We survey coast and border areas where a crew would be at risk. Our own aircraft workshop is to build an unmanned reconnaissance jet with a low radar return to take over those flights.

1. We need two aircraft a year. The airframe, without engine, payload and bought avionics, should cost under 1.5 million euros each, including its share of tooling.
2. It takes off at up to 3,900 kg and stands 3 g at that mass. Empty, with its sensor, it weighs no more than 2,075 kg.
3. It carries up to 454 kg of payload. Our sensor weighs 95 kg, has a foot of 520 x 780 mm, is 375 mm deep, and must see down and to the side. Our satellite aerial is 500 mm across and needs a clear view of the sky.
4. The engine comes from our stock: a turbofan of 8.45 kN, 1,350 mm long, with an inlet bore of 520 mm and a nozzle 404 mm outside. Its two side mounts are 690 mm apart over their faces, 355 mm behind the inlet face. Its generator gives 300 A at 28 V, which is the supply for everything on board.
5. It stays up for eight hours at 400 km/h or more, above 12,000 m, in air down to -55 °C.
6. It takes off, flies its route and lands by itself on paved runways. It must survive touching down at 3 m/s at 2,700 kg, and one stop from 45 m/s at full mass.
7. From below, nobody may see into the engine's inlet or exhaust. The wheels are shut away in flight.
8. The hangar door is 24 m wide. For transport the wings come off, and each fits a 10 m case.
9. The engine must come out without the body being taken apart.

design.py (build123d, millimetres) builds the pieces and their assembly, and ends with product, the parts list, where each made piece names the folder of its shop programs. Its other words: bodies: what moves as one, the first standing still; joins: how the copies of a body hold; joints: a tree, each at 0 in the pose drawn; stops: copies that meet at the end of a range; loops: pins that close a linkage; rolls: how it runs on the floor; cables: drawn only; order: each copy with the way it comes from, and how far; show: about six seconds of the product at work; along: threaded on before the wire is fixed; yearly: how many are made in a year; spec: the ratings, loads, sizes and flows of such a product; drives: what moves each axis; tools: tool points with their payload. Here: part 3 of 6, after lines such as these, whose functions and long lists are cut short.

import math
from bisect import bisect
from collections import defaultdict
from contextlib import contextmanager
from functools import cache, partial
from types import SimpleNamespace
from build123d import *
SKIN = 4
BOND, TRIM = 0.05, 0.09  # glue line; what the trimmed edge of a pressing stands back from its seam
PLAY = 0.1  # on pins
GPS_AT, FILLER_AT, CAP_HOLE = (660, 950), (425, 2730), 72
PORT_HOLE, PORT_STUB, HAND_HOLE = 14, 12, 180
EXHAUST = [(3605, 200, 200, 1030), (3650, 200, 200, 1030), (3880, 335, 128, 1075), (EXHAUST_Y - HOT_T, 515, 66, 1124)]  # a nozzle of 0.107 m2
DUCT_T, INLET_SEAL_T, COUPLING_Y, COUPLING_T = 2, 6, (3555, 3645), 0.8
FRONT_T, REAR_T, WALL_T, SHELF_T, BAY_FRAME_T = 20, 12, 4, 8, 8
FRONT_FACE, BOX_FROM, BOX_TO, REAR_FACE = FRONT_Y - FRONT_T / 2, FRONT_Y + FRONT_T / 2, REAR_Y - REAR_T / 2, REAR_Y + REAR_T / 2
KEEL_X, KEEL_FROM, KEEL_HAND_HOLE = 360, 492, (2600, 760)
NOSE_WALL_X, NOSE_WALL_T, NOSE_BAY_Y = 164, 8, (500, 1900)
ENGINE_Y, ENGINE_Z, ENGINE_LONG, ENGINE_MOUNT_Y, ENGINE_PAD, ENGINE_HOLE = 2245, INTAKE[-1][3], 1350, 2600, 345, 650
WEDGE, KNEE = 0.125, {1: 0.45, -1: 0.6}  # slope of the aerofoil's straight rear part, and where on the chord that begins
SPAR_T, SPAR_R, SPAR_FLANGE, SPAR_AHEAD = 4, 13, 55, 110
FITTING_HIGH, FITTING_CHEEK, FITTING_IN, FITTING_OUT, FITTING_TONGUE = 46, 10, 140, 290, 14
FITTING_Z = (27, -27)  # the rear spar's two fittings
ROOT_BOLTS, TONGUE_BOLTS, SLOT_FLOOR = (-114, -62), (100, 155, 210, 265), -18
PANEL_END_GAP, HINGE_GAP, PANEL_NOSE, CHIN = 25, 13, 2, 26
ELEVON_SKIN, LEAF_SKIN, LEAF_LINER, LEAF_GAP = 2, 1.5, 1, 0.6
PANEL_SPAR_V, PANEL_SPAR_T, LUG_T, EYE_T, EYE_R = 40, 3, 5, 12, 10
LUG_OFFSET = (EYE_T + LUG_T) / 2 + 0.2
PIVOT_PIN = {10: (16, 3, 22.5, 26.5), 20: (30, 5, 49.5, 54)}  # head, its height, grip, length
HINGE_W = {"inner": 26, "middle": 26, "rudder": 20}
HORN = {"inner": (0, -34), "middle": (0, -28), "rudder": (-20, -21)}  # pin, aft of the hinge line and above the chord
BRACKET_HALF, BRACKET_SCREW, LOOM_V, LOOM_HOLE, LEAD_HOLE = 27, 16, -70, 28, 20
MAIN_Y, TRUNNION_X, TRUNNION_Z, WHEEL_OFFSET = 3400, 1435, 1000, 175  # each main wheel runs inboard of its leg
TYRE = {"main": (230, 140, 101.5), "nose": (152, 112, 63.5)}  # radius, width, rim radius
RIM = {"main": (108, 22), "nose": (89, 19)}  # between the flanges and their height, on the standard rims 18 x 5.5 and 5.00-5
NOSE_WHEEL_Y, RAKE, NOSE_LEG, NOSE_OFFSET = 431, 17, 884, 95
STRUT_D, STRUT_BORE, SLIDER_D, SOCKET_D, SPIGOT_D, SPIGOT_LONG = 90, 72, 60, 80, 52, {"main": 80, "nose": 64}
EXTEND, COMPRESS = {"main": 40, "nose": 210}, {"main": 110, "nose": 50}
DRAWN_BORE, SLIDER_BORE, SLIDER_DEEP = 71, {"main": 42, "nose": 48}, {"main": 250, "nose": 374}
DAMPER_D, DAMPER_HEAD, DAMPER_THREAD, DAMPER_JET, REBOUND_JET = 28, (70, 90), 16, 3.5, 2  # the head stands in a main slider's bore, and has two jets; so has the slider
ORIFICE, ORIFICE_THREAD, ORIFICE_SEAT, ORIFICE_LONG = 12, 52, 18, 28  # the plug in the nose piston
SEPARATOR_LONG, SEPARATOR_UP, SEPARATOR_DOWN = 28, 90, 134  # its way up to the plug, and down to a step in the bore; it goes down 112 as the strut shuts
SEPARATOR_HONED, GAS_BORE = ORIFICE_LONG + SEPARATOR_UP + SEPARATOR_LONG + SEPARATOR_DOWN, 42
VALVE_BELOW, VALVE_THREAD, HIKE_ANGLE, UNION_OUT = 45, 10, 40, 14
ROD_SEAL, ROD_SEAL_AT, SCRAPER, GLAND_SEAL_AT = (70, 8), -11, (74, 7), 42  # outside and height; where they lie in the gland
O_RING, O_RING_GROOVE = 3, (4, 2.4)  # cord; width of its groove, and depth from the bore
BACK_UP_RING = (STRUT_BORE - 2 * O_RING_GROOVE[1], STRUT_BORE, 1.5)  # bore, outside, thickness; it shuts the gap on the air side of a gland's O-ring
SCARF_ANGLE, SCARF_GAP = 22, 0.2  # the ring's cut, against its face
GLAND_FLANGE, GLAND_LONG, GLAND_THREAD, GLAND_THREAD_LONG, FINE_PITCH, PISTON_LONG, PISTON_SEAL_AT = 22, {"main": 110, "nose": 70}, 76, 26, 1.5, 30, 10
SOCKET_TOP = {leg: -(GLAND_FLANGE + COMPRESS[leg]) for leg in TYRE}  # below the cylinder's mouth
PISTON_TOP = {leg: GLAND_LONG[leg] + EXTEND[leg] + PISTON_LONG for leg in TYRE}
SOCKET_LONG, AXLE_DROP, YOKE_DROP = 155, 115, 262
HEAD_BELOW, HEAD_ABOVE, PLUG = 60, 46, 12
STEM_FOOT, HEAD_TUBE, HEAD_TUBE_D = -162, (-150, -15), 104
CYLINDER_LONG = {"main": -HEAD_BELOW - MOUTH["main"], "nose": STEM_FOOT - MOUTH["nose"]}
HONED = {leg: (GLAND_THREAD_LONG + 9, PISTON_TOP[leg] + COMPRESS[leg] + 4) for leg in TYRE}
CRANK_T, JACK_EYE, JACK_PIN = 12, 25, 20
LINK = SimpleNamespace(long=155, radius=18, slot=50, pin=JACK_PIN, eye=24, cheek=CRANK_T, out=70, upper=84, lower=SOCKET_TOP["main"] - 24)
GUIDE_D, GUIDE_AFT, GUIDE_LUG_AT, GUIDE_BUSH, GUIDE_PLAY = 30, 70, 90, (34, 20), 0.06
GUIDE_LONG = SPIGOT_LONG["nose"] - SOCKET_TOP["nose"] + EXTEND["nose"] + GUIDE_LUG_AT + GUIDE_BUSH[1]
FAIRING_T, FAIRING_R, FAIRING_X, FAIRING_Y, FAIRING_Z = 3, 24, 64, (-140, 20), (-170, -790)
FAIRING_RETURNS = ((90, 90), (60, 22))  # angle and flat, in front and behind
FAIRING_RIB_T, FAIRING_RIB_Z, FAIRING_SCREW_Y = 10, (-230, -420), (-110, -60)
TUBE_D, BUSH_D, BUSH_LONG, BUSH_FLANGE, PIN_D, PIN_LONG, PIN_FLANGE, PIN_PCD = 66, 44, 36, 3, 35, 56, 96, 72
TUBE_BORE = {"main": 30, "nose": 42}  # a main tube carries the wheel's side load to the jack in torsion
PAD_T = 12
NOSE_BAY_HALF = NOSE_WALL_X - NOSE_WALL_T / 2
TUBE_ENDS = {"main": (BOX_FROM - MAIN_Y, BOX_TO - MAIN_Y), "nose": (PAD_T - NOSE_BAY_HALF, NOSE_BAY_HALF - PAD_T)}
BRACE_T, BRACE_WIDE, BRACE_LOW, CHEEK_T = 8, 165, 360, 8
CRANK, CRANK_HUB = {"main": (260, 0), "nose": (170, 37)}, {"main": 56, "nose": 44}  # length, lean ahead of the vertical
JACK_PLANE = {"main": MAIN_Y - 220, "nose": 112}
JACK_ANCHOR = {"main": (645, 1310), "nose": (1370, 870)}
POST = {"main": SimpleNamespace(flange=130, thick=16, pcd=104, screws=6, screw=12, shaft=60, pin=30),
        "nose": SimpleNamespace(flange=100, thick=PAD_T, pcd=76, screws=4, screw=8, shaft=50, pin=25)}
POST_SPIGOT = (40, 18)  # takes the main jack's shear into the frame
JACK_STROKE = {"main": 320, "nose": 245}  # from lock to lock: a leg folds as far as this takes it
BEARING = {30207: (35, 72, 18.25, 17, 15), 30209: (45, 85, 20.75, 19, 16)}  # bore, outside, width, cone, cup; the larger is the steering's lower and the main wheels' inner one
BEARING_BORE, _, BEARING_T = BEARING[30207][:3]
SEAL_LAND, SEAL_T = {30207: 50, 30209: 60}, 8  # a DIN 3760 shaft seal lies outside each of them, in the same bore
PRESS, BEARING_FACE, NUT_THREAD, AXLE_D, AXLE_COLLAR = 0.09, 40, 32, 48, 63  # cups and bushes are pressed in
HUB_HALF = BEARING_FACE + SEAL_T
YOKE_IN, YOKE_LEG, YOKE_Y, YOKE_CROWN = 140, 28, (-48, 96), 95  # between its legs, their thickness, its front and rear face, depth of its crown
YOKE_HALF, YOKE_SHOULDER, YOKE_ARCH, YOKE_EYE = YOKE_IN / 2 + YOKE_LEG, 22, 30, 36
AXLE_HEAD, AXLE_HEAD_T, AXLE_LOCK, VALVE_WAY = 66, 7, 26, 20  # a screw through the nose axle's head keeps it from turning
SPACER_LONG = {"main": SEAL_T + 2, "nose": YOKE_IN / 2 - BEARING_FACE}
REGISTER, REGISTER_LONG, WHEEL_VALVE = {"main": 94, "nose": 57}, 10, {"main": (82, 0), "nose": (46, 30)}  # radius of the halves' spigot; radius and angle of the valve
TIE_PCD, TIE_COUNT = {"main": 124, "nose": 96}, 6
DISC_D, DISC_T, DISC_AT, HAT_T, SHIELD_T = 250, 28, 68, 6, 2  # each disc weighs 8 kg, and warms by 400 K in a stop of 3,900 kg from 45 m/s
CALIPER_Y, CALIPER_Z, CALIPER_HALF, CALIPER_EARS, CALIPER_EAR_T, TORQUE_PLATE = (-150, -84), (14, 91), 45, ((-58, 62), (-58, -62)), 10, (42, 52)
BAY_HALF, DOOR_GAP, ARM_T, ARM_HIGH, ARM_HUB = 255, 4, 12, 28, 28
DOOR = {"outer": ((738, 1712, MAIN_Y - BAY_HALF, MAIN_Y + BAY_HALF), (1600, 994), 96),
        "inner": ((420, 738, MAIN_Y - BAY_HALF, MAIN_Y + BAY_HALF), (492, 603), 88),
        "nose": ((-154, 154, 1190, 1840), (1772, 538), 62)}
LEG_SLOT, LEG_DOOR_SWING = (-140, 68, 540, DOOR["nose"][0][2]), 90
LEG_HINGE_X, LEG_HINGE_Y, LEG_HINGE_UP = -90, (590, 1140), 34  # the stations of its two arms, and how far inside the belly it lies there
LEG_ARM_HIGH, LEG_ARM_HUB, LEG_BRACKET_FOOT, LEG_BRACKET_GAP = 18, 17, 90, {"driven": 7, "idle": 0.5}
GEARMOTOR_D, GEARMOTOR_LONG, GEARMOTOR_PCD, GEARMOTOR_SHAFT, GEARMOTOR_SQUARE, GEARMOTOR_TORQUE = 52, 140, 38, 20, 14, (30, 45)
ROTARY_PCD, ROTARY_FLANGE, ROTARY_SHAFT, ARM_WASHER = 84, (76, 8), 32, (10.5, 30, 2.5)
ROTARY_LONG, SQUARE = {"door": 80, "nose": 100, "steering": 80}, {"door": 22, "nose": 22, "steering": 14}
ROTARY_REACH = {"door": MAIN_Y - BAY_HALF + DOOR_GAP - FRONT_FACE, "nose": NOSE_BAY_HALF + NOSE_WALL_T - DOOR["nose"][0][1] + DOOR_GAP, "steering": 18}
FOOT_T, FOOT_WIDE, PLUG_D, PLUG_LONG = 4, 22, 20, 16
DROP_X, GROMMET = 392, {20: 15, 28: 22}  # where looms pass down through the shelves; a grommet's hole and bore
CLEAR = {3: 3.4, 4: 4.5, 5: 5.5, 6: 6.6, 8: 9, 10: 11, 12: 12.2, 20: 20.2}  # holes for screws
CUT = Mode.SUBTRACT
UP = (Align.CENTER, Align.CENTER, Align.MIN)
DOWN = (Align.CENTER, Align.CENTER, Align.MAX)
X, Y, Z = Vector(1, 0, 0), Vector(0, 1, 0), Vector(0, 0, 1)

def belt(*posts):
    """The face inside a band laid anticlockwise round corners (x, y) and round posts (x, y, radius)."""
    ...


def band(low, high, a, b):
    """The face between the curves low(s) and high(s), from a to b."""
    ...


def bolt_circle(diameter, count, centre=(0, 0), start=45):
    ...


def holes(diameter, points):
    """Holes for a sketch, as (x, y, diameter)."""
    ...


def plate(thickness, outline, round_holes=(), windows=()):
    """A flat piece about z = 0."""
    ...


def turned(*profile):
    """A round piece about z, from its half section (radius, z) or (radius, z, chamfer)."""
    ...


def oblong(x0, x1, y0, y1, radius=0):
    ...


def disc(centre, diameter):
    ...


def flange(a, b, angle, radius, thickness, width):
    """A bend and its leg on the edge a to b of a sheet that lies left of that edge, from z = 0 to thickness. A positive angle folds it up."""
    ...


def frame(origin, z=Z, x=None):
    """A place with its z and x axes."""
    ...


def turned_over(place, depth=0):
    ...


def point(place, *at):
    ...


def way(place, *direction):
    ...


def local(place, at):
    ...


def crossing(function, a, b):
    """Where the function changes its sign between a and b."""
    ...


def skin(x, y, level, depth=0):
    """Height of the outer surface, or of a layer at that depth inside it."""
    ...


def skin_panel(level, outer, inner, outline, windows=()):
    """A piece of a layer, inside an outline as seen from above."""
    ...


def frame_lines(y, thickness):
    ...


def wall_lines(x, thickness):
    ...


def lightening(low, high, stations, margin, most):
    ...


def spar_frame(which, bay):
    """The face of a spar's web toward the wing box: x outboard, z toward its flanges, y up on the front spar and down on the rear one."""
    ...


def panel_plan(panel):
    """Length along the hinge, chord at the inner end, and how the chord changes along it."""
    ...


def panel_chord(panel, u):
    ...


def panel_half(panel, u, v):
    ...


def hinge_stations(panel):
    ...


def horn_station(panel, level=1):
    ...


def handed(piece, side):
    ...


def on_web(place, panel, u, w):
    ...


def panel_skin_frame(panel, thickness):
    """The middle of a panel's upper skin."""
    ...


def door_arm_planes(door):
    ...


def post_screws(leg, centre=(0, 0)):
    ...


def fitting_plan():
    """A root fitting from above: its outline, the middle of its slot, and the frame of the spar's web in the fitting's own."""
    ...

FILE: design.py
def fitting_bores():
    """Start, direction and diameter of a root fitting's holes."""
    ring, _, web = fitting_plan()
    hinge = on_web(spar_frame("rear", 0), "inner", hinge_stations("inner")[0], 0)[0]
    spots = [(u, 0, CLEAR[12]) for u in TONGUE_BOLTS] + [(hinge, k * (FITTING_Z[0] - BRACKET_SCREW), CLEAR[6]) for k in (-1, 1)]
    return [(Vector(x, ring[0][1], 0), Y, CLEAR[20]) for x in ROOT_BOLTS] + [(point(web, u, w, -FITTING_TONGUE), way(web, 0, 0, 1), d) for u, w, d in spots]


def make_root_fitting():
    ring, slot, _ = fitting_plan()
    with BuildPart() as fitting:
        with BuildSketch() as plan:
            Polygon(*ring, align=None)
            fillet([plan.vertices().sort_by_distance(Vector(*ring[k]))[0] for k in (2, 5)], 20)
            with Locations((SLOT_FLOOR - FITTING_IN, slot)):
                SlotOverall(2 * FITTING_IN, REAR_T + 0.3, mode=CUT)
        extrude(amount=FITTING_HIGH / 2, both=True)
        for start, direction, diameter in fitting_bores():
            with Locations(frame(start, direction)):
                Cylinder(diameter / 2, 80, mode=CUT)
    return fitting.part


def make_bracket(eyes):
    """Stands on the spar's web at x = 0, with its eyes at these heights."""
    posts = [(SPAR_AHEAD, w, EYE_R) for w in eyes]
    with BuildPart() as bracket:
        with BuildSketch():
            add(belt((0, -BRACKET_HALF), *([(60, -BRACKET_HALF + 6)] if min(eyes) > 0 else []), *posts, (0, BRACKET_HALF)))
            with Locations(*[p[:2] for p in posts]):
                Circle(6, mode=CUT)
            with Locations((SPAR_AHEAD + LOOM_V, 0)):
                Circle(LOOM_HOLE / 2 if any(eyes) else 8, mode=CUT)
        extrude(amount=EYE_T / 2, both=True)
        with Locations(*[frame((0, k * BRACKET_SCREW, 0), X) for k in (-1, 1)]):
            add(tapped_hole(6, 19), mode=CUT)
    return bracket.part


def tapped_hole(size, deep):
    """A blind thread along z, with the rest of its drilled hole."""
    pitch = {4: 0.7, 5: 0.8, 6: 1, 8: 1.25, DAMPER_THREAD: FINE_PITCH}[size]
    core, end = (size - pitch) / 2, deep + 3 * pitch
    return turned((0, 0), (size / 2, 0), (size / 2, deep), (core, deep), (core, end), (0, end + 0.6 * core))


# ---------------------------------------------------------------- elevons and rudder leaves

def panel_skin_t(panel):
    return LEAF_SKIN if panel == "rudder" else ELEVON_SKIN


def panel_room(panel, u, v):
    """The top of a panel's lower skin, and the underside of its upper one."""
    top = panel_half(panel, u, v) - panel_skin_t(panel) * math.hypot(1, WEDGE) - BOND
    return (LEAF_GAP + LEAF_LINER + BOND if panel == "rudder" else -top), top


def panel_tail(panel, u, room):
    """How far aft there is still that much room between a panel's skins."""
    return crossing(lambda v: (r := panel_room(panel, u, v))[1] - r[0] - room, 0, panel_chord(panel, u))


def make_panel_skin(panel, front):
    place, long = panel_skin_frame(panel, panel_skin_t(panel)), panel_plan(panel)[0]
    spots = [local(place, Vector(u, v, panel_half(panel, u, v))) for u, v in ((0, front), (long, front), (long, panel_chord(panel, long)), (0, panel_chord(panel, 0)))]
    return plate(panel_skin_t(panel), belt(*[(p.X, p.Y) for p in spots]))


def make_leaf_liner():
    long = panel_plan("rudder")[0]
    return plate(LEAF_LINER, belt((0, PANEL_SPAR_V - 3), (long, PANEL_SPAR_V - 3), (long, panel_tail("rudder", long, 0)), (0, panel_tail("rudder", 0, 0))))


def half_lap(panel, u):
    return sum(panel_room(panel, u, PANEL_SPAR_V)) / 2


def make_panel_spar(panel, level):
    long, v = panel_plan(panel)[0], PANEL_SPAR_V + PANEL_SPAR_T / 2
    (low0, high0), (low1, high1) = panel_room(panel, 0, v), panel_room(panel, long, v)
    slots = [oblong(u + k * LUG_OFFSET - LUG_T / 2 - BOND, u + k * LUG_OFFSET + LUG_T / 2 + BOND, half_lap(panel, u) - BOND, 100)
             for u in (*hinge_stations(panel), horn_station(panel, level)) for k in (-1, 1)]
    return plate(PANEL_SPAR_T, belt((0, low0), (long, low1), (long, high1), (0, high0)), windows=slots)


def make_panel_rib(panel, u, eye):
    """One of a pair that carries a pin at eye: a hinge, or the actuator's horn."""
    outer = u + LUG_OFFSET + LUG_T / 2
    room, chin, tail = partial(panel_room, panel, outer), PANEL_SPAR_V - 9, panel_tail(panel, outer, 4)
    outline = belt((*eye, EYE_R), (chin, room(chin)[0]), (tail, room(tail)[0]), (tail, room(tail)[1]), (PANEL_NOSE + 1, room(PANEL_NOSE + 1)[1]))
    slot = oblong(PANEL_SPAR_V - PANEL_SPAR_T / 2 - BOND, PANEL_SPAR_V + PANEL_SPAR_T / 2 + BOND, -100, half_lap(panel, u) + BOND)
    light = [] if panel == "rudder" else lightening(lambda v: room(v)[0], lambda v: room(v)[1], (105, 175), 14, 50)
    return plate(LUG_T, outline, [(*eye, 10 + PLAY), *light], [slot])


def make_hinge_rib(panel, k):
    return make_panel_rib(panel, hinge_stations(panel)[k], (0, HINGE_W[panel]))


def make_horn_rib(panel, level):
    return make_panel_rib(panel, horn_station(panel, level), HORN[panel])


# ---------------------------------------------------------------- doors

def door_outline(door):
    x0, x1, y0, y1 = DOOR[door][0]
    return oblong(x0 + DOOR_GAP, x1 - DOOR_GAP, y0 + DOOR_GAP, y1 - DOOR_GAP)


def make_door(door, side=1):
    return handed(skin_panel(-1, 0, SKIN, door_outline(door)), side)


def make_door_arm(door, driven):
    (x0, x1, y0, y1), (s, z), _ = DOOR[door]
    low = (wall_lines if door == "nose" else frame_lines)(door_arm_planes(door)[not driven], ARM_T)[0]
    a, b = ((y0 + 30, y1 - 20) if door == "nose" else (x0 + 20, x1 - 20))
    a, b = (max(a, s - 2000), min(b, s + 45)) if s > (a + b) / 2 else (max(a, s - 45), b)
    with BuildPart() as arm:
        with BuildSketch():
            add(band(low, lambda t: low(t) + ARM_HIGH, a, b))
            add(belt((s - 40, low(s - 40) + 8), (s + 40, low(s + 40) + 8), (s, z, ARM_HUB)))
            with Locations((s, z)):
                if driven:
                    Rectangle(SQUARE["door"] + 0.05, SQUARE["door"] + 0.05, mode=CUT)
                else:
                    Circle(4, mode=CUT)  # M8, for the shoulder screw
        extrude(amount=ARM_T / 2, both=True)
    return arm.part


@cache
def leg_hinge():
    """The leg door's hinge at its driven, rear arm: z aft along it, y out of the belly. With it, how far the idle arm lies ahead."""
    front, back = (Vector(LEG_HINGE_X, y, skin(LEG_HINGE_X, y, -1)) for y in LEG_HINGE_Y)
    return frame(back, back - front, X) * Pos(0, -LEG_HINGE_UP, 0), round((back - front).length)

def leg_door_plane(arm, bracket=False):
    """The middle of an arm, or of the bracket beside it; both brackets stand between the arms."""
    hinge, span = leg_hinge()
    beside = (ARM_T + LEG_BRACKET_GAP[arm]) * bracket
    return hinge * Pos(0, 0, -beside if arm == "driven" else beside - span)


def leg_door_feet():
    """The screws in a bracket's foot, on the nose wall's inner face."""
    return [(-NOSE_BAY_HALF - LEG_HINGE_X, k * BRACKET_SCREW - LEG_BRACKET_FOOT) for k in (-1, 1)]


def leg_door_screws():
    return [leg_door_plane(arm, True) * frame((x - NOSE_WALL_T, y, 0), -X, Y) for arm in LEG_BRACKET_GAP for x, y in leg_door_feet()]


def make_leg_door():
    x0, x1, y0, y1 = LEG_SLOT
    return skin_panel(-1, 0, SKIN, oblong(x0 + DOOR_GAP, x1 - DOOR_GAP, y0 + DOOR_GAP, y1 - DOOR_GAP))


def make_leg_door_arm(arm):
    place = leg_door_plane(arm)
    reach = lambda x, z: crossing(lambda y: (p := point(place, x, y, z)).Z - skin(p.X, p.Y, -1, SKIN + BOND), 0, 2 * LEG_HINGE_UP)
    door = lambda x: min(reach(x, k * ARM_T / 2) for k in (-1, 0, 1))
    with BuildPart() as piece:
        with BuildSketch():
            add(band(lambda x: door(x) - LEG_ARM_HIGH, door, -2 * LEG_ARM_HUB, LEG_SLOT[1] - LEG_HINGE_X - 20))
            add(belt((0, 0, LEG_ARM_HUB), (1.5 * LEG_ARM_HUB, door(0) - 8), (-1.5 * LEG_ARM_HUB, door(0) - 8)))
            if arm == "driven":
                Rectangle(GEARMOTOR_SQUARE + 0.05, GEARMOTOR_SQUARE + 0.05, mode=CUT)
            else:
                Circle(4, mode=CUT)  # M8, for the shoulder screw
        extrude(amount=ARM_T / 2, both=True)
    return piece.part


def make_leg_door_bracket(arm):
    """Reaches from the nose wall over the door's heel, and down to the hinge."""
    hub, wall = GEARMOTOR_D / 2 if arm == "driven" else LEG_ARM_HUB, leg_door_feet()[0][0]
    with BuildPart() as bracket:
        with BuildSketch():
            add(belt((0, 0, hub), (-6, -LEG_BRACKET_FOOT + 8, 16)))
            add(belt((wall, -LEG_BRACKET_FOOT - BRACKET_HALF), (-6, -LEG_BRACKET_FOOT + 8, 18), (wall, -LEG_BRACKET_FOOT + BRACKET_HALF)))
            Circle(GEARMOTOR_SHAFT / 2 + 0.5 if arm == "driven" else 6, mode=CUT)
            if arm == "driven":
                with Locations(*bolt_circle(GEARMOTOR_PCD, 4)):
                    Circle(CLEAR[5] / 2, mode=CUT)
        extrude(amount=ARM_T / 2, both=True)
        with Locations(*[frame((x, y, 0), X) for x, y in leg_door_feet()]):
            add(tapped_hole(6, 19), mode=CUT)
    return bracket.part


# ---------------------------------------------------------------- legs

def nose_frame():
    """On the nose leg's axis, level with its pivot: z up the leg, y aft."""
    return Pos(0, NOSE_WHEEL_Y, TYRE["nose"][0]) * Rot(-RAKE, 0, 0) * Pos(0, 0, NOSE_LEG)


def nose_pivot():
    return tuple(point(nose_frame(), 0, NOSE_OFFSET, 0))[1:]


def nose_crank_pin():
    long, lean = CRANK["nose"]
    return nose_pivot()[0] - long * math.sin(math.radians(lean)), nose_pivot()[1] - long * math.cos(math.radians(lean))


def full_swing(leg):
    """How far the whole stroke of its jack folds a leg."""
    (long, lean), pivot = CRANK[leg], Vector(*nose_pivot()) if leg == "nose" else Vector(TRUNNION_X, TRUNNION_Z)
    anchor = Vector(*JACK_ANCHOR[leg]) - pivot
    reach = lambda angle: (Vector(abs(anchor.X), anchor.Y) - Vector(0, -long).rotate(Axis.Z, angle - lean)).length
    return math.floor(10 * crossing(lambda angle: reach(0) - reach(angle) - JACK_STROKE[leg], 60, 110)) / 10


RETRACT = {leg: full_swing(leg) for leg in TYRE}


def cylinder_ports(leg):
    """On the cylinder's wall, with z outward and x up: a main strut's charging valve, or the nose strut's unions above and below its piston."""
    spots = [(0, CYLINDER_LONG[leg] - VALVE_BELOW)] if leg == "main" else [(HIKE_ANGLE, PISTON_TOP[leg] + COMPRESS[leg] - 4), (-HIKE_ANGLE, GLAND_LONG[leg] - 8)]
    return [Rot(0, 0, turn) * frame((-STRUT_D / 2, 0, z), -X, Z) for turn, z in spots]


def make_cylinder(leg):
    outer, bore, long, thread, (start, end) = STRUT_D / 2, STRUT_BORE / 2, CYLINDER_LONG[leg], GLAND_THREAD / 2, HONED[leg]
    with BuildPart() as cylinder:
        add(turned((thread + 1, 0), (outer, 0, 1), (outer, long, 1), (DRAWN_BORE / 2, long, 1), (DRAWN_BORE / 2, end), (bore, end), (bore, start),
                   (thread - 0.8, GLAND_THREAD_LONG + 6), (thread - 0.8, GLAND_THREAD_LONG + 2), (thread, GLAND_THREAD_LONG + 2), (thread, 4), (thread + 0.25, 4), (thread + 0.25, 0.75)))
        with Locations(*cylinder_ports(leg)):
            Cylinder(VALVE_THREAD / 2, 2 * (outer - bore) + 4, mode=CUT)
    return cylinder.part


def o_ring_groove(bore, land, z, backed=0):
    """The groove in a land of that radius, from z upward, for an O-ring that seals in a bore of that radius; a back-up ring's room lies below z."""
    wide, deep = O_RING_GROOVE
    return [(land, z - backed), (bore - deep, z - backed), (bore - deep, z + wide), (land, z + wide)]


def make_gland(leg):
    """The slider's lower bearing: an O-ring and its back-up ring outside; inside, a closed groove for the rod seal and a seat for the scraper; two holes for a pin spanner."""
    bore, body, (groove, high), (scraper, deep) = SLIDER_D / 2 + 0.04, STRUT_BORE / 2 - 0.15, ROD_SEAL, SCRAPER
    long = GLAND_LONG[leg]
    top = [(body, long, 1)] if leg == "main" else [(body, long - 16, 1), (body - 2.5, long - 16), (body - 2.5, long, 0.5)]  # the nose strut's lower union opens into this step
    with BuildPart() as gland:
        add(turned((scraper / 2, -GLAND_FLANGE, 0.5), (STRUT_D / 2, -GLAND_FLANGE, 1), (STRUT_D / 2, 0), (GLAND_THREAD / 2, 0), (GLAND_THREAD / 2, GLAND_THREAD_LONG - 2, 1),
                   (body, GLAND_THREAD_LONG - 2), *o_ring_groove(STRUT_BORE / 2, body, GLAND_SEAL_AT, BACK_UP_RING[2]), *top, (bore, long, 1),
                   (bore, ROD_SEAL_AT + high + 1), (groove / 2, ROD_SEAL_AT + high + 1), (groove / 2, ROD_SEAL_AT), (bore, ROD_SEAL_AT), (bore, deep - GLAND_FLANGE),
                   (scraper / 2, deep - GLAND_FLANGE)))
        for k in (-1, 1):
            with Locations(frame((k * STRUT_D / 2, 0, -8), X * -k)):
                add(turned((0, 0), (3, 0), (3, 5), (0, 6.8)), mode=CUT)
    return gland.part


def slider_bolt(leg):
    return SOCKET_TOP[leg] - SPIGOT_LONG[leg] / 2


def rebound_jets():
    """On a main slider's rod, with z outward: the oil under the piston leaves by them as the strut comes out."""
    return [frame((k * SLIDER_D / 2, 0, PISTON_TOP["main"] - PISTON_LONG - 10), X * k) for k in (-1, 1)]


def gas_valve():
    """On the nose slider's spigot, with z outward; the slider is fitted with it to port."""
    return frame((0, -SPIGOT_D / 2, slider_bolt("nose")), -Y, Z)


def gas_way():
    """On the floor of the nose slider's bore, with z down to the valve."""
    return frame((0, 11 - SPIGOT_D / 2, PISTON_TOP["nose"] - SLIDER_DEEP["nose"]), -Z)


def make_slider(leg):
    top, shoulder, rod, piston, bore = PISTON_TOP[leg], SOCKET_TOP[leg], SLIDER_D / 2, STRUT_BORE / 2 - 0.06, SLIDER_BORE[leg] / 2
    foot, floor, thread = shoulder - SPIGOT_LONG[leg] + 1, top - SLIDER_DEEP[leg], ORIFICE_THREAD / 2
    if leg == "main":
        seal, hollow = [], [(bore, top, 1), (bore, floor)]
    else:
        seal = o_ring_groove(STRUT_BORE / 2, piston, top - PISTON_LONG + PISTON_SEAL_AT)
        hollow = [(thread + 0.25, top, 0.75), (thread + 0.25, top - 2), (thread, top - 2), (thread, top - 14), (thread - 0.8, top - 14), (thread - 0.8, top - ORIFICE_SEAT), (bore, top - ORIFICE_SEAT, 0.5),
                  (bore, top - SEPARATOR_HONED), (GAS_BORE / 2, top - SEPARATOR_HONED), (GAS_BORE / 2, floor)]
    with BuildPart() as slider:
        add(turned((0, foot), (SPIGOT_D / 2 - 0.03, foot, 1), (SPIGOT_D / 2 - 0.03, shoulder), (rod - 1, shoulder), (rod, shoulder + 3), (rod, top - PISTON_LONG),
                   (piston, top - PISTON_LONG, 0.5), *seal, (piston, top, 1), *hollow, (0, floor)))
        with Locations(frame((0, 0, slider_bolt(leg)), X)):
            Cylinder(CLEAR[12] / 2, STRUT_D, mode=CUT)
        if leg == "main":
            with Locations(*rebound_jets()):
                Cylinder(REBOUND_JET / 2, 2 * (rod - bore) + 4, mode=CUT)
        else:
            with Locations(turned_over(gas_valve())):
                add(turned((0, -1), (VALVE_THREAD / 2, -1), (VALVE_THREAD / 2, 10), (4.5, 10), (4.5, 14), (0, 16.7)), mode=CUT)
            with Locations(gas_way()):
                Cylinder(3, floor - slider_bolt(leg), align=UP, mode=CUT)
    return slider.part


def damper_jets():
    return bolt_circle((DAMPER_D + SLIDER_BORE["main"]) / 2, 2, start=0)


def make_damper_rod():
    """Hangs from the leg's head into the slider, whose oil it drives through its two jets: 30 kN at 2.5 m/s. A pin spanner turns it by them."""
    (low, high), head, top, thread = DAMPER_HEAD, SLIDER_BORE["main"] / 2 - 0.05, CYLINDER_LONG["main"] - PLUG, DAMPER_THREAD / 2
    with BuildPart() as rod:
        add(turned((0, low), (head, low, 1), (head, high, 0.5), (DAMPER_D / 2, high), (DAMPER_D / 2, top, 0.5), (thread - 1.2, top), (thread - 1.2, top + 4), (thread, top + 4),
                   (thread, top + 19, 1), (0, top + 19)))
        with Locations(*[(x, y, low) for x, y in damper_jets()]):
            Cylinder(DAMPER_JET / 2, high - low, align=UP, mode=CUT)
    return rod.part


def spanner_holes():
    return bolt_circle(34, 2, start=0)


def make_orifice_plug():
    """Its top is flush with the nose piston's; its skirt stops the separator."""
    thread, skirt = ORIFICE_THREAD / 2, SLIDER_BORE["nose"] / 2 - 0.2
    with BuildPart() as plug:
        add(turned((ORIFICE / 2, 0, 0.5), (ORIFICE / 2, -ORIFICE_LONG, 0.5), (skirt, -ORIFICE_LONG, 1), (skirt, -ORIFICE_SEAT), (thread - 1, -ORIFICE_SEAT), (thread - 1, -12),
                   (thread, -11), (thread, 0, 1)))
        with Locations(*[frame((x, y, 0), -Z) for x, y in spanner_holes()]):
            add(turned((0, 0), (2.5, 0), (2.5, 6), (0, 7.5)), mode=CUT)
    return plug.part


def make_separator():
    """Floats in the nose slider, between oil and nitrogen; its top is z = 0."""
    bore = SLIDER_BORE["nose"] / 2
    return turned((0, -SEPARATOR_LONG), (bore - 0.06, -SEPARATOR_LONG, 1), *o_ring_groove(bore, bore - 0.06, -PISTON_SEAL_AT - O_RING_GROOVE[0]), (bore - 0.06, 0, 1), (0, 0))


def make_socket():
    """On a main slider's foot; its top is z = 0."""
    deep = SPIGOT_LONG["main"]
    with BuildPart() as socket:
        add(turned((0, -SOCKET_LONG), (SOCKET_D / 2, -SOCKET_LONG, 4), (SOCKET_D / 2, 0, 1), (SPIGOT_D / 2 + 0.02, 0, 0.5), (SPIGOT_D / 2 + 0.02, -deep), (0, -deep)))
        for diameter, z in ((CLEAR[12], -deep / 2), (AXLE_D + 0.2, -AXLE_DROP)):
            with Locations(frame((0, 0, z), X)):
                Cylinder(diameter / 2, STRUT_D, mode=CUT)
    return socket.part


def make_leg_head():
    with BuildPart() as head:
        add(turned((0, -HEAD_BELOW - PLUG), (DRAWN_BORE / 2 - 0.15, -HEAD_BELOW - PLUG, 1), (DRAWN_BORE / 2 - 0.15, -HEAD_BELOW), (STRUT_D / 2, -HEAD_BELOW, 1),
                   (STRUT_D / 2, HEAD_ABOVE, 8), (0, HEAD_ABOVE)))
        with Locations(frame((0, 0, 0), Y)):
            Cylinder(TUBE_D / 2 + 0.1, 2 * STRUT_D, mode=CUT)
        with Locations((0, 0, -HEAD_BELOW - PLUG)):
            add(tapped_hole(DAMPER_THREAD, 22), mode=CUT)
    return head.part


def tube_long(leg):
    return TUBE_ENDS[leg][1] - TUBE_ENDS[leg][0] - 2 * (BUSH_FLANGE + 0.2)


def make_trunnion_tube(leg):
    long, seat_end = tube_long(leg), BUSH_LONG + 8
    return turned((BUSH_D / 2, 0, 1), (TUBE_D / 2, 0, 1), (TUBE_D / 2, long, 1), (BUSH_D / 2, long, 1), (BUSH_D / 2, long - seat_end), (TUBE_BORE[leg] / 2, long - seat_end),
                  (TUBE_BORE[leg] / 2, seat_end), (BUSH_D / 2, seat_end))


def make_trunnion_bush():
    """Its bore closes by the interference when it is pressed in."""
    return turned((PIN_D / 2 + PRESS, -BUSH_FLANGE, 1), (TUBE_D / 2 - 1, -BUSH_FLANGE, 0.5), (TUBE_D / 2 - 1, 0), ((BUSH_D + PRESS) / 2, 0), ((BUSH_D + PRESS) / 2, BUSH_LONG, 1),
                  (PIN_D / 2 + PRESS, BUSH_LONG, 0.5))


def make_trunnion_pin():
    with BuildPart() as pin:
        add(turned((10, -8, 0.5), (PIN_FLANGE / 2, -8, 1), (PIN_FLANGE / 2, 0, 0.5), (PIN_D / 2 - 0.02, 0), (PIN_D / 2 - 0.02, PIN_LONG, 1.5), (10, PIN_LONG, 0.5)))
        with Locations(*bolt_circle(PIN_PCD, 4)):
            Cylinder(CLEAR[6] / 2, 20, mode=CUT)
    return pin.part


def make_brace():
    """A gusset between trunnion tube and cylinder: x from the leg's axis, y up."""
    leg, under = STRUT_D / 2 + 0.1, -TUBE_D / 2 - 0.1
    return plate(BRACE_T, belt((leg, under), (leg, -BRACE_LOW), (leg + 14, -BRACE_LOW), (BRACE_WIDE, under - 12), (BRACE_WIDE, under)),
                 windows=[belt((leg + 26, -66, 8), (leg + 24, -230, 6), (BRACE_WIDE - 46, -66, 8))])


def make_crank(leg):
    long = CRANK[leg][0]
    return plate(CRANK_T, belt((0, 0, CRANK_HUB[leg]), (0, -long, 22)), [(0, 0, TUBE_D + 0.3), (0, -long, JACK_PIN + 2 * PLAY)])


def make_cheek():
    """Joins the nose leg's head tube to its trunnion: x aft, y up."""
    low, high = HEAD_TUBE
    return plate(CHEEK_T, belt((-6, low + 36, 10), (24, low + 36, 10), (NOSE_OFFSET, 0, 44), (-6, high - 44, 10)), [(NOSE_OFFSET, 0, TUBE_D + 0.3)])


def make_head_tube():
    low, high = HEAD_TUBE
    outer, (lower, upper), (small, large) = HEAD_TUBE_D / 2, steering_bearings(), [(sizes[1] - PRESS) / 2 for sizes in BEARING.values()]
    with BuildPart() as tube:
        add(turned((large, low, 1), (outer, low, 1), (outer, high, 0.5), (small, high, 1), (small, upper), (30, upper), (30, lower + 10), (large - 6, lower + 3),
                   (large - 6, lower), (large, lower)))
        with Locations(*[frame((x, y, high), -Z) for x, y in bolt_circle(ROTARY_PCD, 4)]):
            add(tapped_hole(6, 14), mode=CUT)
    return tube.part


def steering_bearings():
    """The shoulders for the lower and the upper cup."""
    return HEAD_TUBE[0] + SEAL_T + BEARING[30209][2], HEAD_TUBE[1] - ROTARY_REACH["steering"] - 20 - BEARING_T


def make_stem():
    """Caps the nose cylinder, and turns in the head tube."""
    (lower, upper), (shaft, foot) = steering_bearings(), [sizes[0] / 2 - 0.01 for sizes in BEARING.values()]
    top, cone, land, plug, square = HEAD_TUBE[1] - ROTARY_REACH["steering"] - 0.5, upper + BEARING_T, SEAL_LAND[30209] / 2, DRAWN_BORE / 2 - 0.15, SQUARE["steering"]
    with BuildPart() as stem:
        add(turned((0, STEM_FOOT - PLUG), (plug, STEM_FOOT - PLUG, 1), (plug, STEM_FOOT), (STRUT_D / 2, STEM_FOOT, 1), (STRUT_D / 2, HEAD_TUBE[0] - 3, 2), (land, HEAD_TUBE[0] - 3),
                   (land, HEAD_TUBE[0] + SEAL_T, 1), (foot, HEAD_TUBE[0] + SEAL_T), (foot, lower + 4), (shaft + 1, upper - 4), (shaft, upper - 4), (shaft, cone - 4, 0.5),
                   (NUT_THREAD / 2, cone - 4), (NUT_THREAD / 2, top, 1), (square / 2 + 0.25, top), (square / 2 + 0.25, top - 20), (0, top - 20)))
        with Locations((0, 0, top)):
            Box(square + 0.1, square + 0.1, 12, align=DOWN, mode=CUT)
    return stem.part


def make_link_lug(upper):
    """x from the leg's axis to the pin, y up."""
    root = STRUT_D / 2 + 0.1 if upper else math.sqrt((SOCKET_D / 2) ** 2 - (LINK.eye / 2 + 0.2) ** 2) + 0.1
    half = 2 * LINK.radius if upper else 22
    return plate(LINK.eye if upper else LINK.cheek, belt((root, -half), (LINK.out, 0, LINK.radius), (root, half)), [(LINK.out, 0, LINK.pin + 2 * PLAY)])


def make_upper_link():
    eyes, fork = [(0, 0), (LINK.long, 0)], LINK.eye + 0.4
    with BuildPart() as piece:
        with BuildSketch():
            add(belt(*[(*eye, LINK.radius) for eye in eyes]))
            with Locations(*eyes):
                Circle(LINK.pin / 2 + PLAY, mode=CUT)
        extrude(amount=fork / 2 + LINK.cheek, both=True)
        with BuildSketch(Plane.XZ), Locations(*eyes):
            SlotOverall(2 * LINK.slot + fork, fork)
        extrude(amount=2 * LINK.radius, both=True, mode=CUT)
    return piece.part


def make_lower_link():
    return plate(LINK.eye, belt((0, 0, LINK.radius), (LINK.long, 0, LINK.radius)), holes(LINK.pin + 2 * PLAY, [(0, 0), (LINK.long, 0)]))


def fairing_screws():
    """In the fairing's own frame: x aft, y up from the trunnion."""
    return [(y, z) for y in FAIRING_SCREW_Y for z in FAIRING_RIB_Z]


def make_leg_fairing(side):
    """Its outboard face lies on z = 0, and its edges are folded round the leg."""
    (front, rear), (top, foot) = FAIRING_Y, FAIRING_Z
    with BuildPart() as fairing:
        with BuildSketch():
            add(oblong(front, rear, foot, top))
        extrude(amount=-FAIRING_T)
        with Locations(*fairing_screws()):
            CounterSinkHole(CLEAR[4] / 2, 4.5, counter_sink_angle=90)
        with Locations((0, 0, -FAIRING_T)):
            for edge, (angle, flat) in zip((((front, top), (front, foot)), ((rear, foot), (rear, top))), FAIRING_RETURNS):
                add(flange(*edge, -angle, FAIRING_R, FAIRING_T, flat))
    return handed(fairing.part, side)


def make_fairing_rib():
    """Welded to the outboard side of a main cylinder, whose axis is z."""
    nose, heel = FAIRING_SCREW_Y[0] - 15, FAIRING_Y[1] - 2
    with BuildPart() as rib:
        with BuildSketch():
            Polygon((FAIRING_X, nose), (FAIRING_X, heel), (20, heel), (20, -STRUT_D / 2 - 5), (FAIRING_X - 22, nose), align=None)
            Circle(STRUT_D / 2 + 0.1, mode=CUT)
        extrude(amount=FAIRING_RIB_T / 2, both=True)
        with Locations(*[frame((FAIRING_X, y, 0), -X) for y in FAIRING_SCREW_Y]):
            add(tapped_hole(4, 10), mode=CUT)
    return rib.part


def axle_seats():
    """On the main axle, as (diameter, from, to): the seal's land, and the seats of the inner and the outer cone."""
    inner, outer = WHEEL_OFFSET - BEARING_FACE, WHEEL_OFFSET + BEARING_FACE
    return [(SEAL_LAND[30209], inner - 20, inner), (BEARING[30209][0] - 0.02, inner, outer - BEARING_T - 8), (BEARING_BORE - 0.02, outer - BEARING_T - 8, outer + SPACER_LONG["main"] - 4)]


def make_main_axle():
    seats, end = axle_seats(), WHEEL_OFFSET + BEARING_FACE + SPACER_LONG["main"] + 19
    return turned((0, -SOCKET_D / 2 - 5), (AXLE_D / 2, -SOCKET_D / 2 - 5, 1), (AXLE_D / 2, SOCKET_D / 2), (AXLE_COLLAR / 2, SOCKET_D / 2), (AXLE_COLLAR / 2, seats[0][1], 0.5),
                  *[corner for diameter, start, stop in seats for corner in ((diameter / 2, start), (diameter / 2, stop, 1))],
                  (NUT_THREAD / 2, seats[-1][2]), (NUT_THREAD / 2, end, 1), (0, end))


def make_nose_axle():
    seat_r, head = BEARING_BORE / 2 - 0.01, -YOKE_HALF - AXLE_HEAD_T
    with BuildPart() as axle:
        add(turned((0, head), (AXLE_HEAD / 2, head, 1), (AXLE_HEAD / 2, -YOKE_HALF), (seat_r, -YOKE_HALF), (seat_r, YOKE_HALF - 4, 0.5), (NUT_THREAD / 2, YOKE_HALF - 4),
                   (NUT_THREAD / 2, YOKE_HALF + 19, 1), (0, YOKE_HALF + 19)))
        with Locations((AXLE_LOCK, 0, head)):
            Cylinder(CLEAR[5] / 2, AXLE_HEAD_T, align=UP, mode=CUT)
    return axle.part


def make_axle_spacer(leg):
    """The wheel's seal runs on it."""
    bore, land = BEARING_BORE / 2 + 0.1, SEAL_LAND[30207] / 2
    return turned((bore, 0, 0.5), (land, 0, 0.5), (land, SPACER_LONG[leg], 0.5), (bore, SPACER_LONG[leg], 0.5))


def make_torque_plate():
    return plate(TORQUE_PLATE[1] - TORQUE_PLATE[0], belt((0, 0, 46), *[(*ear, 16) for ear in CALIPER_EARS]), [(0, 0, AXLE_COLLAR + 0.3), *holes(10, CALIPER_EARS)])


def yoke_front():
    """The yoke from ahead: x across, y up to its top."""
    foot = -YOKE_DROP - YOKE_EYE
    outside = belt((-YOKE_HALF, foot), (YOKE_HALF, foot), *[(k * (YOKE_HALF - YOKE_SHOULDER), -YOKE_SHOULDER, YOKE_SHOULDER) for k in (1, -1)])
    return outside.cut(oblong(-YOKE_IN / 2, YOKE_IN / 2, 2 * foot, -YOKE_CROWN, YOKE_ARCH)).face()


def yoke_side():
    """The same from port: x aft."""
    front, rear = YOKE_Y
    return belt((0, -YOKE_DROP, YOKE_EYE), (rear, -YOKE_CROWN), (rear, 0), (front, 0), (front, -YOKE_CROWN))


def yoke_seats():
    """For the slider and the guide rod: how far aft, and the bore."""
    return (0, SPIGOT_D + 0.04), (GUIDE_AFT, GUIDE_D)


def make_nose_yoke():
    """Its top is z = 0. One bolt from behind passes the guide rod and the slider, and screws into the front of the crown."""
    (front, rear), deep = YOKE_Y, SPIGOT_LONG["nose"]
    with BuildPart() as yoke:
        with BuildSketch(Plane.XZ):
            add(yoke_front())
        extrude(amount=rear, both=True)
        with BuildSketch(Plane.YZ):
            add(yoke_side())
        extrude(amount=YOKE_HALF, both=True, mode=Mode.INTERSECT)
        for y, bore in yoke_seats():
            with Locations((0, y, 0)):
                add(turned((0, 0), (0, -deep), (bore / 2, -deep), (bore / 2, -0.5), (bore / 2 + 0.5, 0)), mode=CUT)
        with Locations(frame((0, 0, -deep / 2), Y)):
            Cylinder(CLEAR[12] / 2, rear, align=UP, mode=CUT)
            Cylinder(6, -front, align=DOWN, mode=CUT)
        with Locations(frame((0, 0, -deep / 2), X)):
            Cylinder(VALVE_WAY / 2, YOKE_HALF, align=UP, mode=CUT)  # for the charging valve and its spanner
        with Locations(frame((0, 0, -YOKE_DROP), X)):
            Cylinder(BEARING_BORE / 2 + 0.1, 2 * YOKE_HALF, mode=CUT)
        with Locations(frame((YOKE_HALF, 0, AXLE_LOCK - YOKE_DROP), -X)):
            add(tapped_hole(5, 12), mode=CUT)
    return yoke.part


def make_guide_rod():
    radius = (GUIDE_D - GUIDE_PLAY) / 2
    with BuildPart() as rod:
        add(turned((0, 0), (radius, 0, 1), (radius, GUIDE_LONG, 1), (0, GUIDE_LONG)))
        with Locations(frame((0, 0, SPIGOT_LONG["nose"] / 2), Y)):
            Cylinder(CLEAR[12] / 2, 2 * GUIDE_D, mode=CUT)
    return rod.part


def make_guide_lug():
    """About its bush; it is welded to the back of the nose cylinder."""
    half = GUIDE_BUSH[0] / 2 + 10
    return plate(GUIDE_BUSH[1], belt((0, 0, half), (-half, -GUIDE_AFT), (half, -GUIDE_AFT)), [(0, 0, GUIDE_BUSH[0]), (0, -GUIDE_AFT, STRUT_D + 0.2)])


def wheel_bearing(leg, outer):
    return 30209 if leg == "main" and not outer else 30207


def wheel_valves(leg):
    """On the outer half's face: the valve, and across from it a braked wheel's fusible plug."""
    radius, angle = WHEEL_VALVE[leg]
    return [Rot(0, 0, angle + turn) * Pos(radius, 0, HUB_HALF) for turn in ((0, 180) if leg == "main" else (0,))]


def wheel_ties(leg):
    return bolt_circle(TIE_PCD[leg], TIE_COUNT, start=0)


def wheel_windows(leg):
    return bolt_circle(TIE_PCD[leg] + 24, TIE_COUNT, start=30) if leg == "main" else []


def make_wheel_half(leg, outer):
    """The outer half has the spigot with its O-ring, and the way from the valve into the tyre."""
    rim, half, lip, register, (_, outside, wide, *_) = TYRE[leg][2], RIM[leg][0] / 2, TYRE[leg][2] + RIM[leg][1], REGISTER[leg], BEARING[wheel_bearing(leg, outer)]
    cup, seat_r = BEARING_FACE - wide, (outside - PRESS) / 2
    if outer:
        spigot = register - PLAY / 2
        split = [(30, -REGISTER_LONG, 0.5), (spigot, -REGISTER_LONG, 0.8), *o_ring_groove(register, spigot, -(REGISTER_LONG + O_RING_GROOVE[0]) / 2 - 0.5), (spigot, 0), (rim, 0, 1)]
    else:
        split = [(30, REGISTER_LONG, 0.5), (register, REGISTER_LONG), (register, 0.2, 1), (rim, 0.2, 1)]
    with BuildPart() as wheel:
        add(turned(*split, (rim, half), (lip, half, 1), (lip, half + 8, 2), (rim - 7, half + 8, 2), (rim - 7, HUB_HALF), (seat_r, HUB_HALF, 1), (seat_r, cup), (30, cup)))
        for diameter, spots in ((CLEAR[8], wheel_ties(leg)), (25, wheel_windows(leg))):
            for spot in spots:
                with Locations(spot):
                    Cylinder(diameter / 2, 2 * HUB_HALF, mode=CUT)
        for valve in wheel_valves(leg) if outer else ():
            with Locations(turned_over(valve)):
                add(turned((0, 0), (VALVE_THREAD / 2, 0), (VALVE_THREAD / 2, 12), (4.5, 12), (4.5, 24), (0, 26.7)), mode=CUT)
            with Locations(valve * frame((0, 0, -20), X)):
                Cylinder(1.5, 30, align=UP, mode=CUT)
    return wheel.part


def make_brake_disc():
    """Its hat lies on the heat shield at z = 0."""
    far = WHEEL_OFFSET - HUB_HALF - SHIELD_T - DISC_AT + DISC_T / 2
    with BuildPart() as brake:
        add(turned((45, 0, 0.5), (80, 0, 1), (80, far - DISC_T), (DISC_D / 2, far - DISC_T, 0.5), (DISC_D / 2, far, 0.5), (75, far, 1), (75, HAT_T), (45, HAT_T, 0.5)))
        with Locations(*wheel_ties("main")):
            Cylinder(CLEAR[8] / 2, HAT_T, align=UP, mode=CUT)
    return brake.part


def make_heat_shield():
    return plate(SHIELD_T, disc((0, 0), 2 * TYRE["main"][2] - 17), [(0, 0, 90), *holes(CLEAR[8], wheel_ties("main"))])


def post_long(leg):
    """From the face of its flange to the jack's eye. The nose post passes two walls, and its flange lies outside the keel wall."""
    return abs(JACK_PLANE[leg] - (BOX_FROM if leg == "main" else KEEL_X + WALL_T / 2 + PAD_T)) - JACK_EYE / 2 - 0.2


def make_jack_post(leg):
    """The groove is for a DIN 471 circlip."""
    sizes, long = POST[leg], post_long(leg)
    pin, (floor, ring, *_), groove, (spigot, deep) = sizes.pin / 2 - 0.03, CIRCLIP[sizes.pin], long + JACK_EYE + 0.4, POST_SPIGOT
    foot = [(0, -deep), (spigot / 2, -deep, 1), (spigot / 2, 0)] if leg == "main" else [(0, 0)]
    shaft = [(sizes.shaft / 2, sizes.thick)] + [(sizes.shaft / 2, KEEL_X + WALL_T / 2 + PAD_T - NOSE_BAY_HALF + 4)] * (leg == "nose")
    with BuildPart() as post:
        add(turned(*foot, (sizes.flange / 2, 0, 0.5), (sizes.flange / 2, sizes.thick, 0.5), *shaft, (sizes.pin / 2 + 4.5, long), (pin, long), (pin, groove), (floor / 2, groove),
                   (floor / 2, groove + ring + 0.1), (pin, groove + ring + 0.1), (pin, groove + 5, 1), (0, groove + 5)))
        with Locations(*post_screws(leg)):
            Cylinder(sizes.screw / 2, sizes.thick, align=UP, mode=CUT)
    return post.part


def make_pivot_pin(size):
    """For hinges, links and jack eyes. The groove is for a DIN 471 circlip."""
    (head, high, grip, long), (groove, thick, *_), shank = PIVOT_PIN[size], CIRCLIP[size], size / 2 - 0.02
    far = -grip - thick - 0.1
    return turned((0, -long), (shank, -long, 0.8), (shank, far), (groove / 2, far), (groove / 2, -grip), (shank, -grip), (shank, 0), (head / 2, 0), (head / 2, high, 0.8), (0, high))


def make_pivot_bush():
    """Lies in the actuator's hole in the far wall of the nose bay; the door's shoulder screw turns in it."""
    bore, body, flange_t = 5 + PLAY / 2, ROTARY_SHAFT / 2 + 0.9, ROTARY_REACH["nose"] - NOSE_WALL_T - 0.5
    return turned((bore, -5, 0.5), (body, -5, 0.5), (body, 0), (body + 4, 0), (body + 4, flange_t, 0.5), (bore, flange_t, 0.5))


# ---------------------------------------------------------------- bought parts

CAP_HEAD = {3: 5.5, 5: 8.5, 6: 10, 8: 13, 10: 16, 12: 18, 20: 30}  # ISO 4762
NUT = {3: (5.5, 2.4, 4), 5: (8, 4.7, 6.2), 10: (16, 8.4, 11.4), 12: (18, 10.8, 14.4),  # ISO 10511: across flats, height of the hexagon, height
       8: (13, 6.5, 8), NUT_THREAD: (46, 11, 14), PORT_HOLE: (19, 4, 5), CAP_HOLE: (85, 8, 10), HAND_HOLE: (200, 6, 10)}
SHEAR_BOLT = {12: (21, 2, 14), 20: (36, 3, 20)}  # its washer's outside and thickness, height of its nut
COUNTERBORE = 3  # in a shear nut, for the end of the plain shank
# DIN 471: groove, thickness, lug, back, plier hole, width of a lug, gap
CIRCLIP = {10: (9.6, 1, 3.3, 1.8, 1.5, 3, 2.4), 20: (19, 1.2, 4, 2.6, 2, 4, 3.6), 25: (23.9, 1.2, 4.4, 3, 2, 4, 4.2), 30: (28.6, 1.5, 5, 3.5, 2, 4.5, 4.8)}


def make_screw(size, long):
    with BuildPart() as screw:
        add(turned((0, -long), (size / 2, -long, size / 10), (size / 2, 0), (CAP_HEAD[size] / 2, 0), (CAP_HEAD[size] / 2, size, size / 10), (0, size)))
        with BuildSketch(Plane.XY.offset(size)):
            RegularPolygon(0.46 * size, 6)
        extrude(amount=-0.55 * size, mode=CUT)
    return screw.part


def shear_bolt_long(size, grip):
    return grip + SHEAR_BOLT[size][2] + 3


def make_shear_bolt(size, grip):
    """Its ground shank runs right through the joint, and a countersunk washer takes the fillet under its head."""
    (washer, thick, _), long = SHEAR_BOLT[size], shear_bolt_long(size, grip)
    with BuildPart() as bolt:
        add(turned((0, -long), (size / 2, -long, size / 10), (size / 2, 0), (washer / 2, 0), (washer / 2, thick), (CAP_HEAD[size] / 2, thick), (CAP_HEAD[size] / 2, size, size / 10),
                   (0, size)))
        with BuildSketch(Plane.XY.offset(size)):
            RegularPolygon(0.46 * size, 6)
        extrude(amount=-0.55 * size, mode=CUT)
    return bolt.part


def make_shear_nut(size):
    washer, _, high = SHEAR_BOLT[size]
    with BuildPart() as nut:
        with BuildSketch():
            RegularPolygon(0.75 * size, 6, major_radius=False)
        extrude(amount=high)
        Cylinder(washer / 2, COUNTERBORE, align=UP)
        Cylinder(size / 2, high, align=UP, mode=CUT)
        Cylinder(size / 2 + 0.3, COUNTERBORE, align=UP, mode=CUT)
    return nut.part

def make_flush_screw():
    with BuildPart() as screw:
        add(turned((0, -10), (2, -10, 0.4), (2, -2.48), (4.48, 0), (0, 0)))
        with BuildSketch():
            RegularPolygon(1.44, 6)
        extrude(amount=-1.7, mode=CUT)
    return screw.part


def make_button_screw():
    with BuildPart() as screw:
        add(turned((0, -12), (2, -12, 0.45), (2, 0), (3.8, 0), (3.8, 0.35), (3.1, 1.4), (1.6, 2.2), (0, 2.2)))
        with BuildSketch(Plane.XY.offset(2.2)):
            RegularPolygon(1.44, 6)
        extrude(amount=-1.3, mode=CUT)
    return screw.part


def make_nut(size):
    flats, hexagon, high = NUT[size]
    with BuildPart() as nut:
        with BuildSketch():
            RegularPolygon(flats / 2, 6, major_radius=False)
        extrude(amount=hexagon)
        Cylinder(0.47 * flats, high, align=UP)
        Cylinder(size / 2, high, align=UP, mode=CUT)
    return nut.part


def make_ring(bore, outside, high):
    return turned((bore / 2, 0), (outside / 2, 0), (outside / 2, high), (bore / 2, high))


def make_circlip(size):
    groove, thick, lug, back, hole, wide, gap = CIRCLIP[size]
    inner, aside = groove / 2, (gap + wide) / 2
    with BuildPart() as ring:
        with BuildSketch() as face:
            with Locations((0, 0.2 * back)):
                Circle(inner + 0.8 * back)
            with Locations((-aside, -0.6 * inner), (aside, -0.6 * inner)):
                Rectangle(wide, inner + lug, align=(Align.CENTER, Align.MAX))
            Circle(inner + lug, mode=Mode.INTERSECT)
            Circle(inner, mode=CUT)
            Rectangle(gap, inner + 2 * lug, align=(Align.CENTER, Align.MAX), mode=CUT)
            fillet(face.vertices(), 0.15 * back)
            down = math.sqrt((inner + lug - hole) ** 2 - aside ** 2)
            with Locations((-aside, -down), (aside, -down)):
                Circle(hole / 2, mode=CUT)
        extrude(amount=thick)
    return ring.part


def make_shoulder_screw():
    with BuildPart() as screw:
        add(turned((0, -13), (4, -13, 0.75), (4, -2.8), (3.125, -2.8), (3.125, 0), (5, 0, 0.3), (5, 14), (4.7, 14), (4.7, 16), (8, 16), (8, 23, 0.64), (0, 23)))
        with BuildSketch(Plane.XY.offset(23)):
            RegularPolygon(2.5, 6, major_radius=False)
        extrude(amount=-4.2, mode=CUT)
    return screw.part


def make_bearing_cup(number):
    _, outside, _, _, cup = BEARING[number]
    return turned((0.403 * outside, 0), (outside / 2, 0, 1.2), (outside / 2, cup), (0.454 * outside, cup))


def make_bearing_cone(number):
    """With its rollers and cage, which fill a cone."""
    bore, outside, wide, cone, cup = BEARING[number]
    rib, race = bore / 2 + 7.5, lambda z: outside * (0.403 + 0.051 * z / cup) - 0.05
    return turned((bore / 2, wide - cone), (rib - 1, wide - cone), (rib - 1, 3), (race(3), 3), (race(cup - 0.2), cup - 0.2), (rib, cup + 1), (rib, wide), (bore / 2, wide, 1.2))


def make_o_ring(bore):
    with BuildPart() as ring:
        Torus((bore + O_RING) / 2, O_RING / 2)
    return ring.part


def make_back_up_ring():
    """Opens at a slanted cut to go over the gland; the O-ring presses the cut shut."""
    bore, outside, thick = BACK_UP_RING
    with BuildPart() as ring:
        add(make_ring(bore, outside, thick))
        with Locations(Pos((bore + outside) / 4, 0, thick / 2) * Rot(SCARF_ANGLE, 0, 0)):
            Box(outside - bore, 4 * thick, SCARF_GAP, mode=CUT)
    return ring.part


def make_rod_seal():
    """A U-cup, with its lips as they stand before they are squeezed."""
    rod, groove, high = SLIDER_D / 2, ROD_SEAL[0] / 2, ROD_SEAL[1]
    return turned((rod + 0.2, 0), (groove - 0.2, 0), (groove - 0.2, high / 2), (groove + 0.4, high - 1.5), (groove - 1.2, high), ((rod + groove) / 2, high / 2), (rod + 1.2, high),
                  (rod - 0.4, high - 1.5), (rod + 0.2, high / 2))


def make_charging_valve():
    with BuildPart() as valve:
        add(turned((0, -8), (VALVE_THREAD / 2, -8, 0.6), (VALVE_THREAD / 2, 1), (4, 1), (4, 20, 1), (0, 20)))
        with BuildSketch(Plane.XY.offset(1)):
            RegularPolygon(6, 6, major_radius=False)
        extrude(amount=7)
    return valve.part


def make_fusible_plug():
    with BuildPart() as plug:
        add(turned((0, -8), (VALVE_THREAD / 2, -8, 0.6), (VALVE_THREAD / 2, 1), (0, 1)))
        with BuildSketch(Plane.XY.offset(1)):
            RegularPolygon(6, 6, major_radius=False)
        extrude(amount=5)
    return plug.part


def make_hose_elbow():
    """Its hose leaves along x."""
    with BuildPart() as elbow:
        add(turned((0, -8), (VALVE_THREAD / 2, -8, 0.6), (VALVE_THREAD / 2, 1), (7, 1), (7, UNION_OUT + 7, 1), (0, UNION_OUT + 7)))
        with Locations(frame((0, 0, UNION_OUT), X)):
            Cylinder(5, PLUG_LONG, align=UP)
    return elbow.part


def make_shaft_seal(number):
    """Its open side, with the spring, lies toward the bearing on z = 0; a dust lip looks outward."""
    shaft, bore = SEAL_LAND[number] / 2, BEARING[number][1] / 2
    return turned((bore - 3, 0), (bore, 0, 0.8), (bore, SEAL_T, 0.8), (shaft, SEAL_T - 0.3), (shaft, SEAL_T - 0.8), (shaft + 1.7, SEAL_T - 2), (shaft, 2.2), (shaft + 1.8, 0.4),
                  (shaft + 3, 0.8), (shaft + 2.4, SEAL_T - 2.2), (bore - 3, SEAL_T - 2.2))


def make_exhaust_coupling():
    """A thin band that wraps the engine's nozzle and the duct, with a fold between them that takes their growth. Its two tension screws are not drawn"""
    bore, (start, end), gap = EXHAUST[0][1] + DUCT_T, COUPLING_Y, (ENGINE_Y + ENGINE_LONG + EXHAUST[0][0]) / 2
    inner = [(bore, start), (bore, gap - 5), (bore + 12, gap - 5), (bore + 12, gap + 5), (bore, gap + 5), (bore, end)]
    return turned(*inner, *[(r + COUPLING_T, y + math.copysign(COUPLING_T, y - gap) * (start < y < end)) for r, y in inner[::-1]])


def make_grommet(hole, panel):
    """About the middle of the panel, with a flange in front and a barb behind."""
    bore, body, face = GROMMET[hole] / 2, hole / 2, panel / 2
    return turned((bore, -face - 4, 0.5), (body - 0.5, -face - 4), (body + 0.8, -face - 1), (body + 0.8, -face), (body, -face), (body, face), (body + 2, face),
                  (body + 2, face + 2, 1), (bore, face + 2, 0.5))
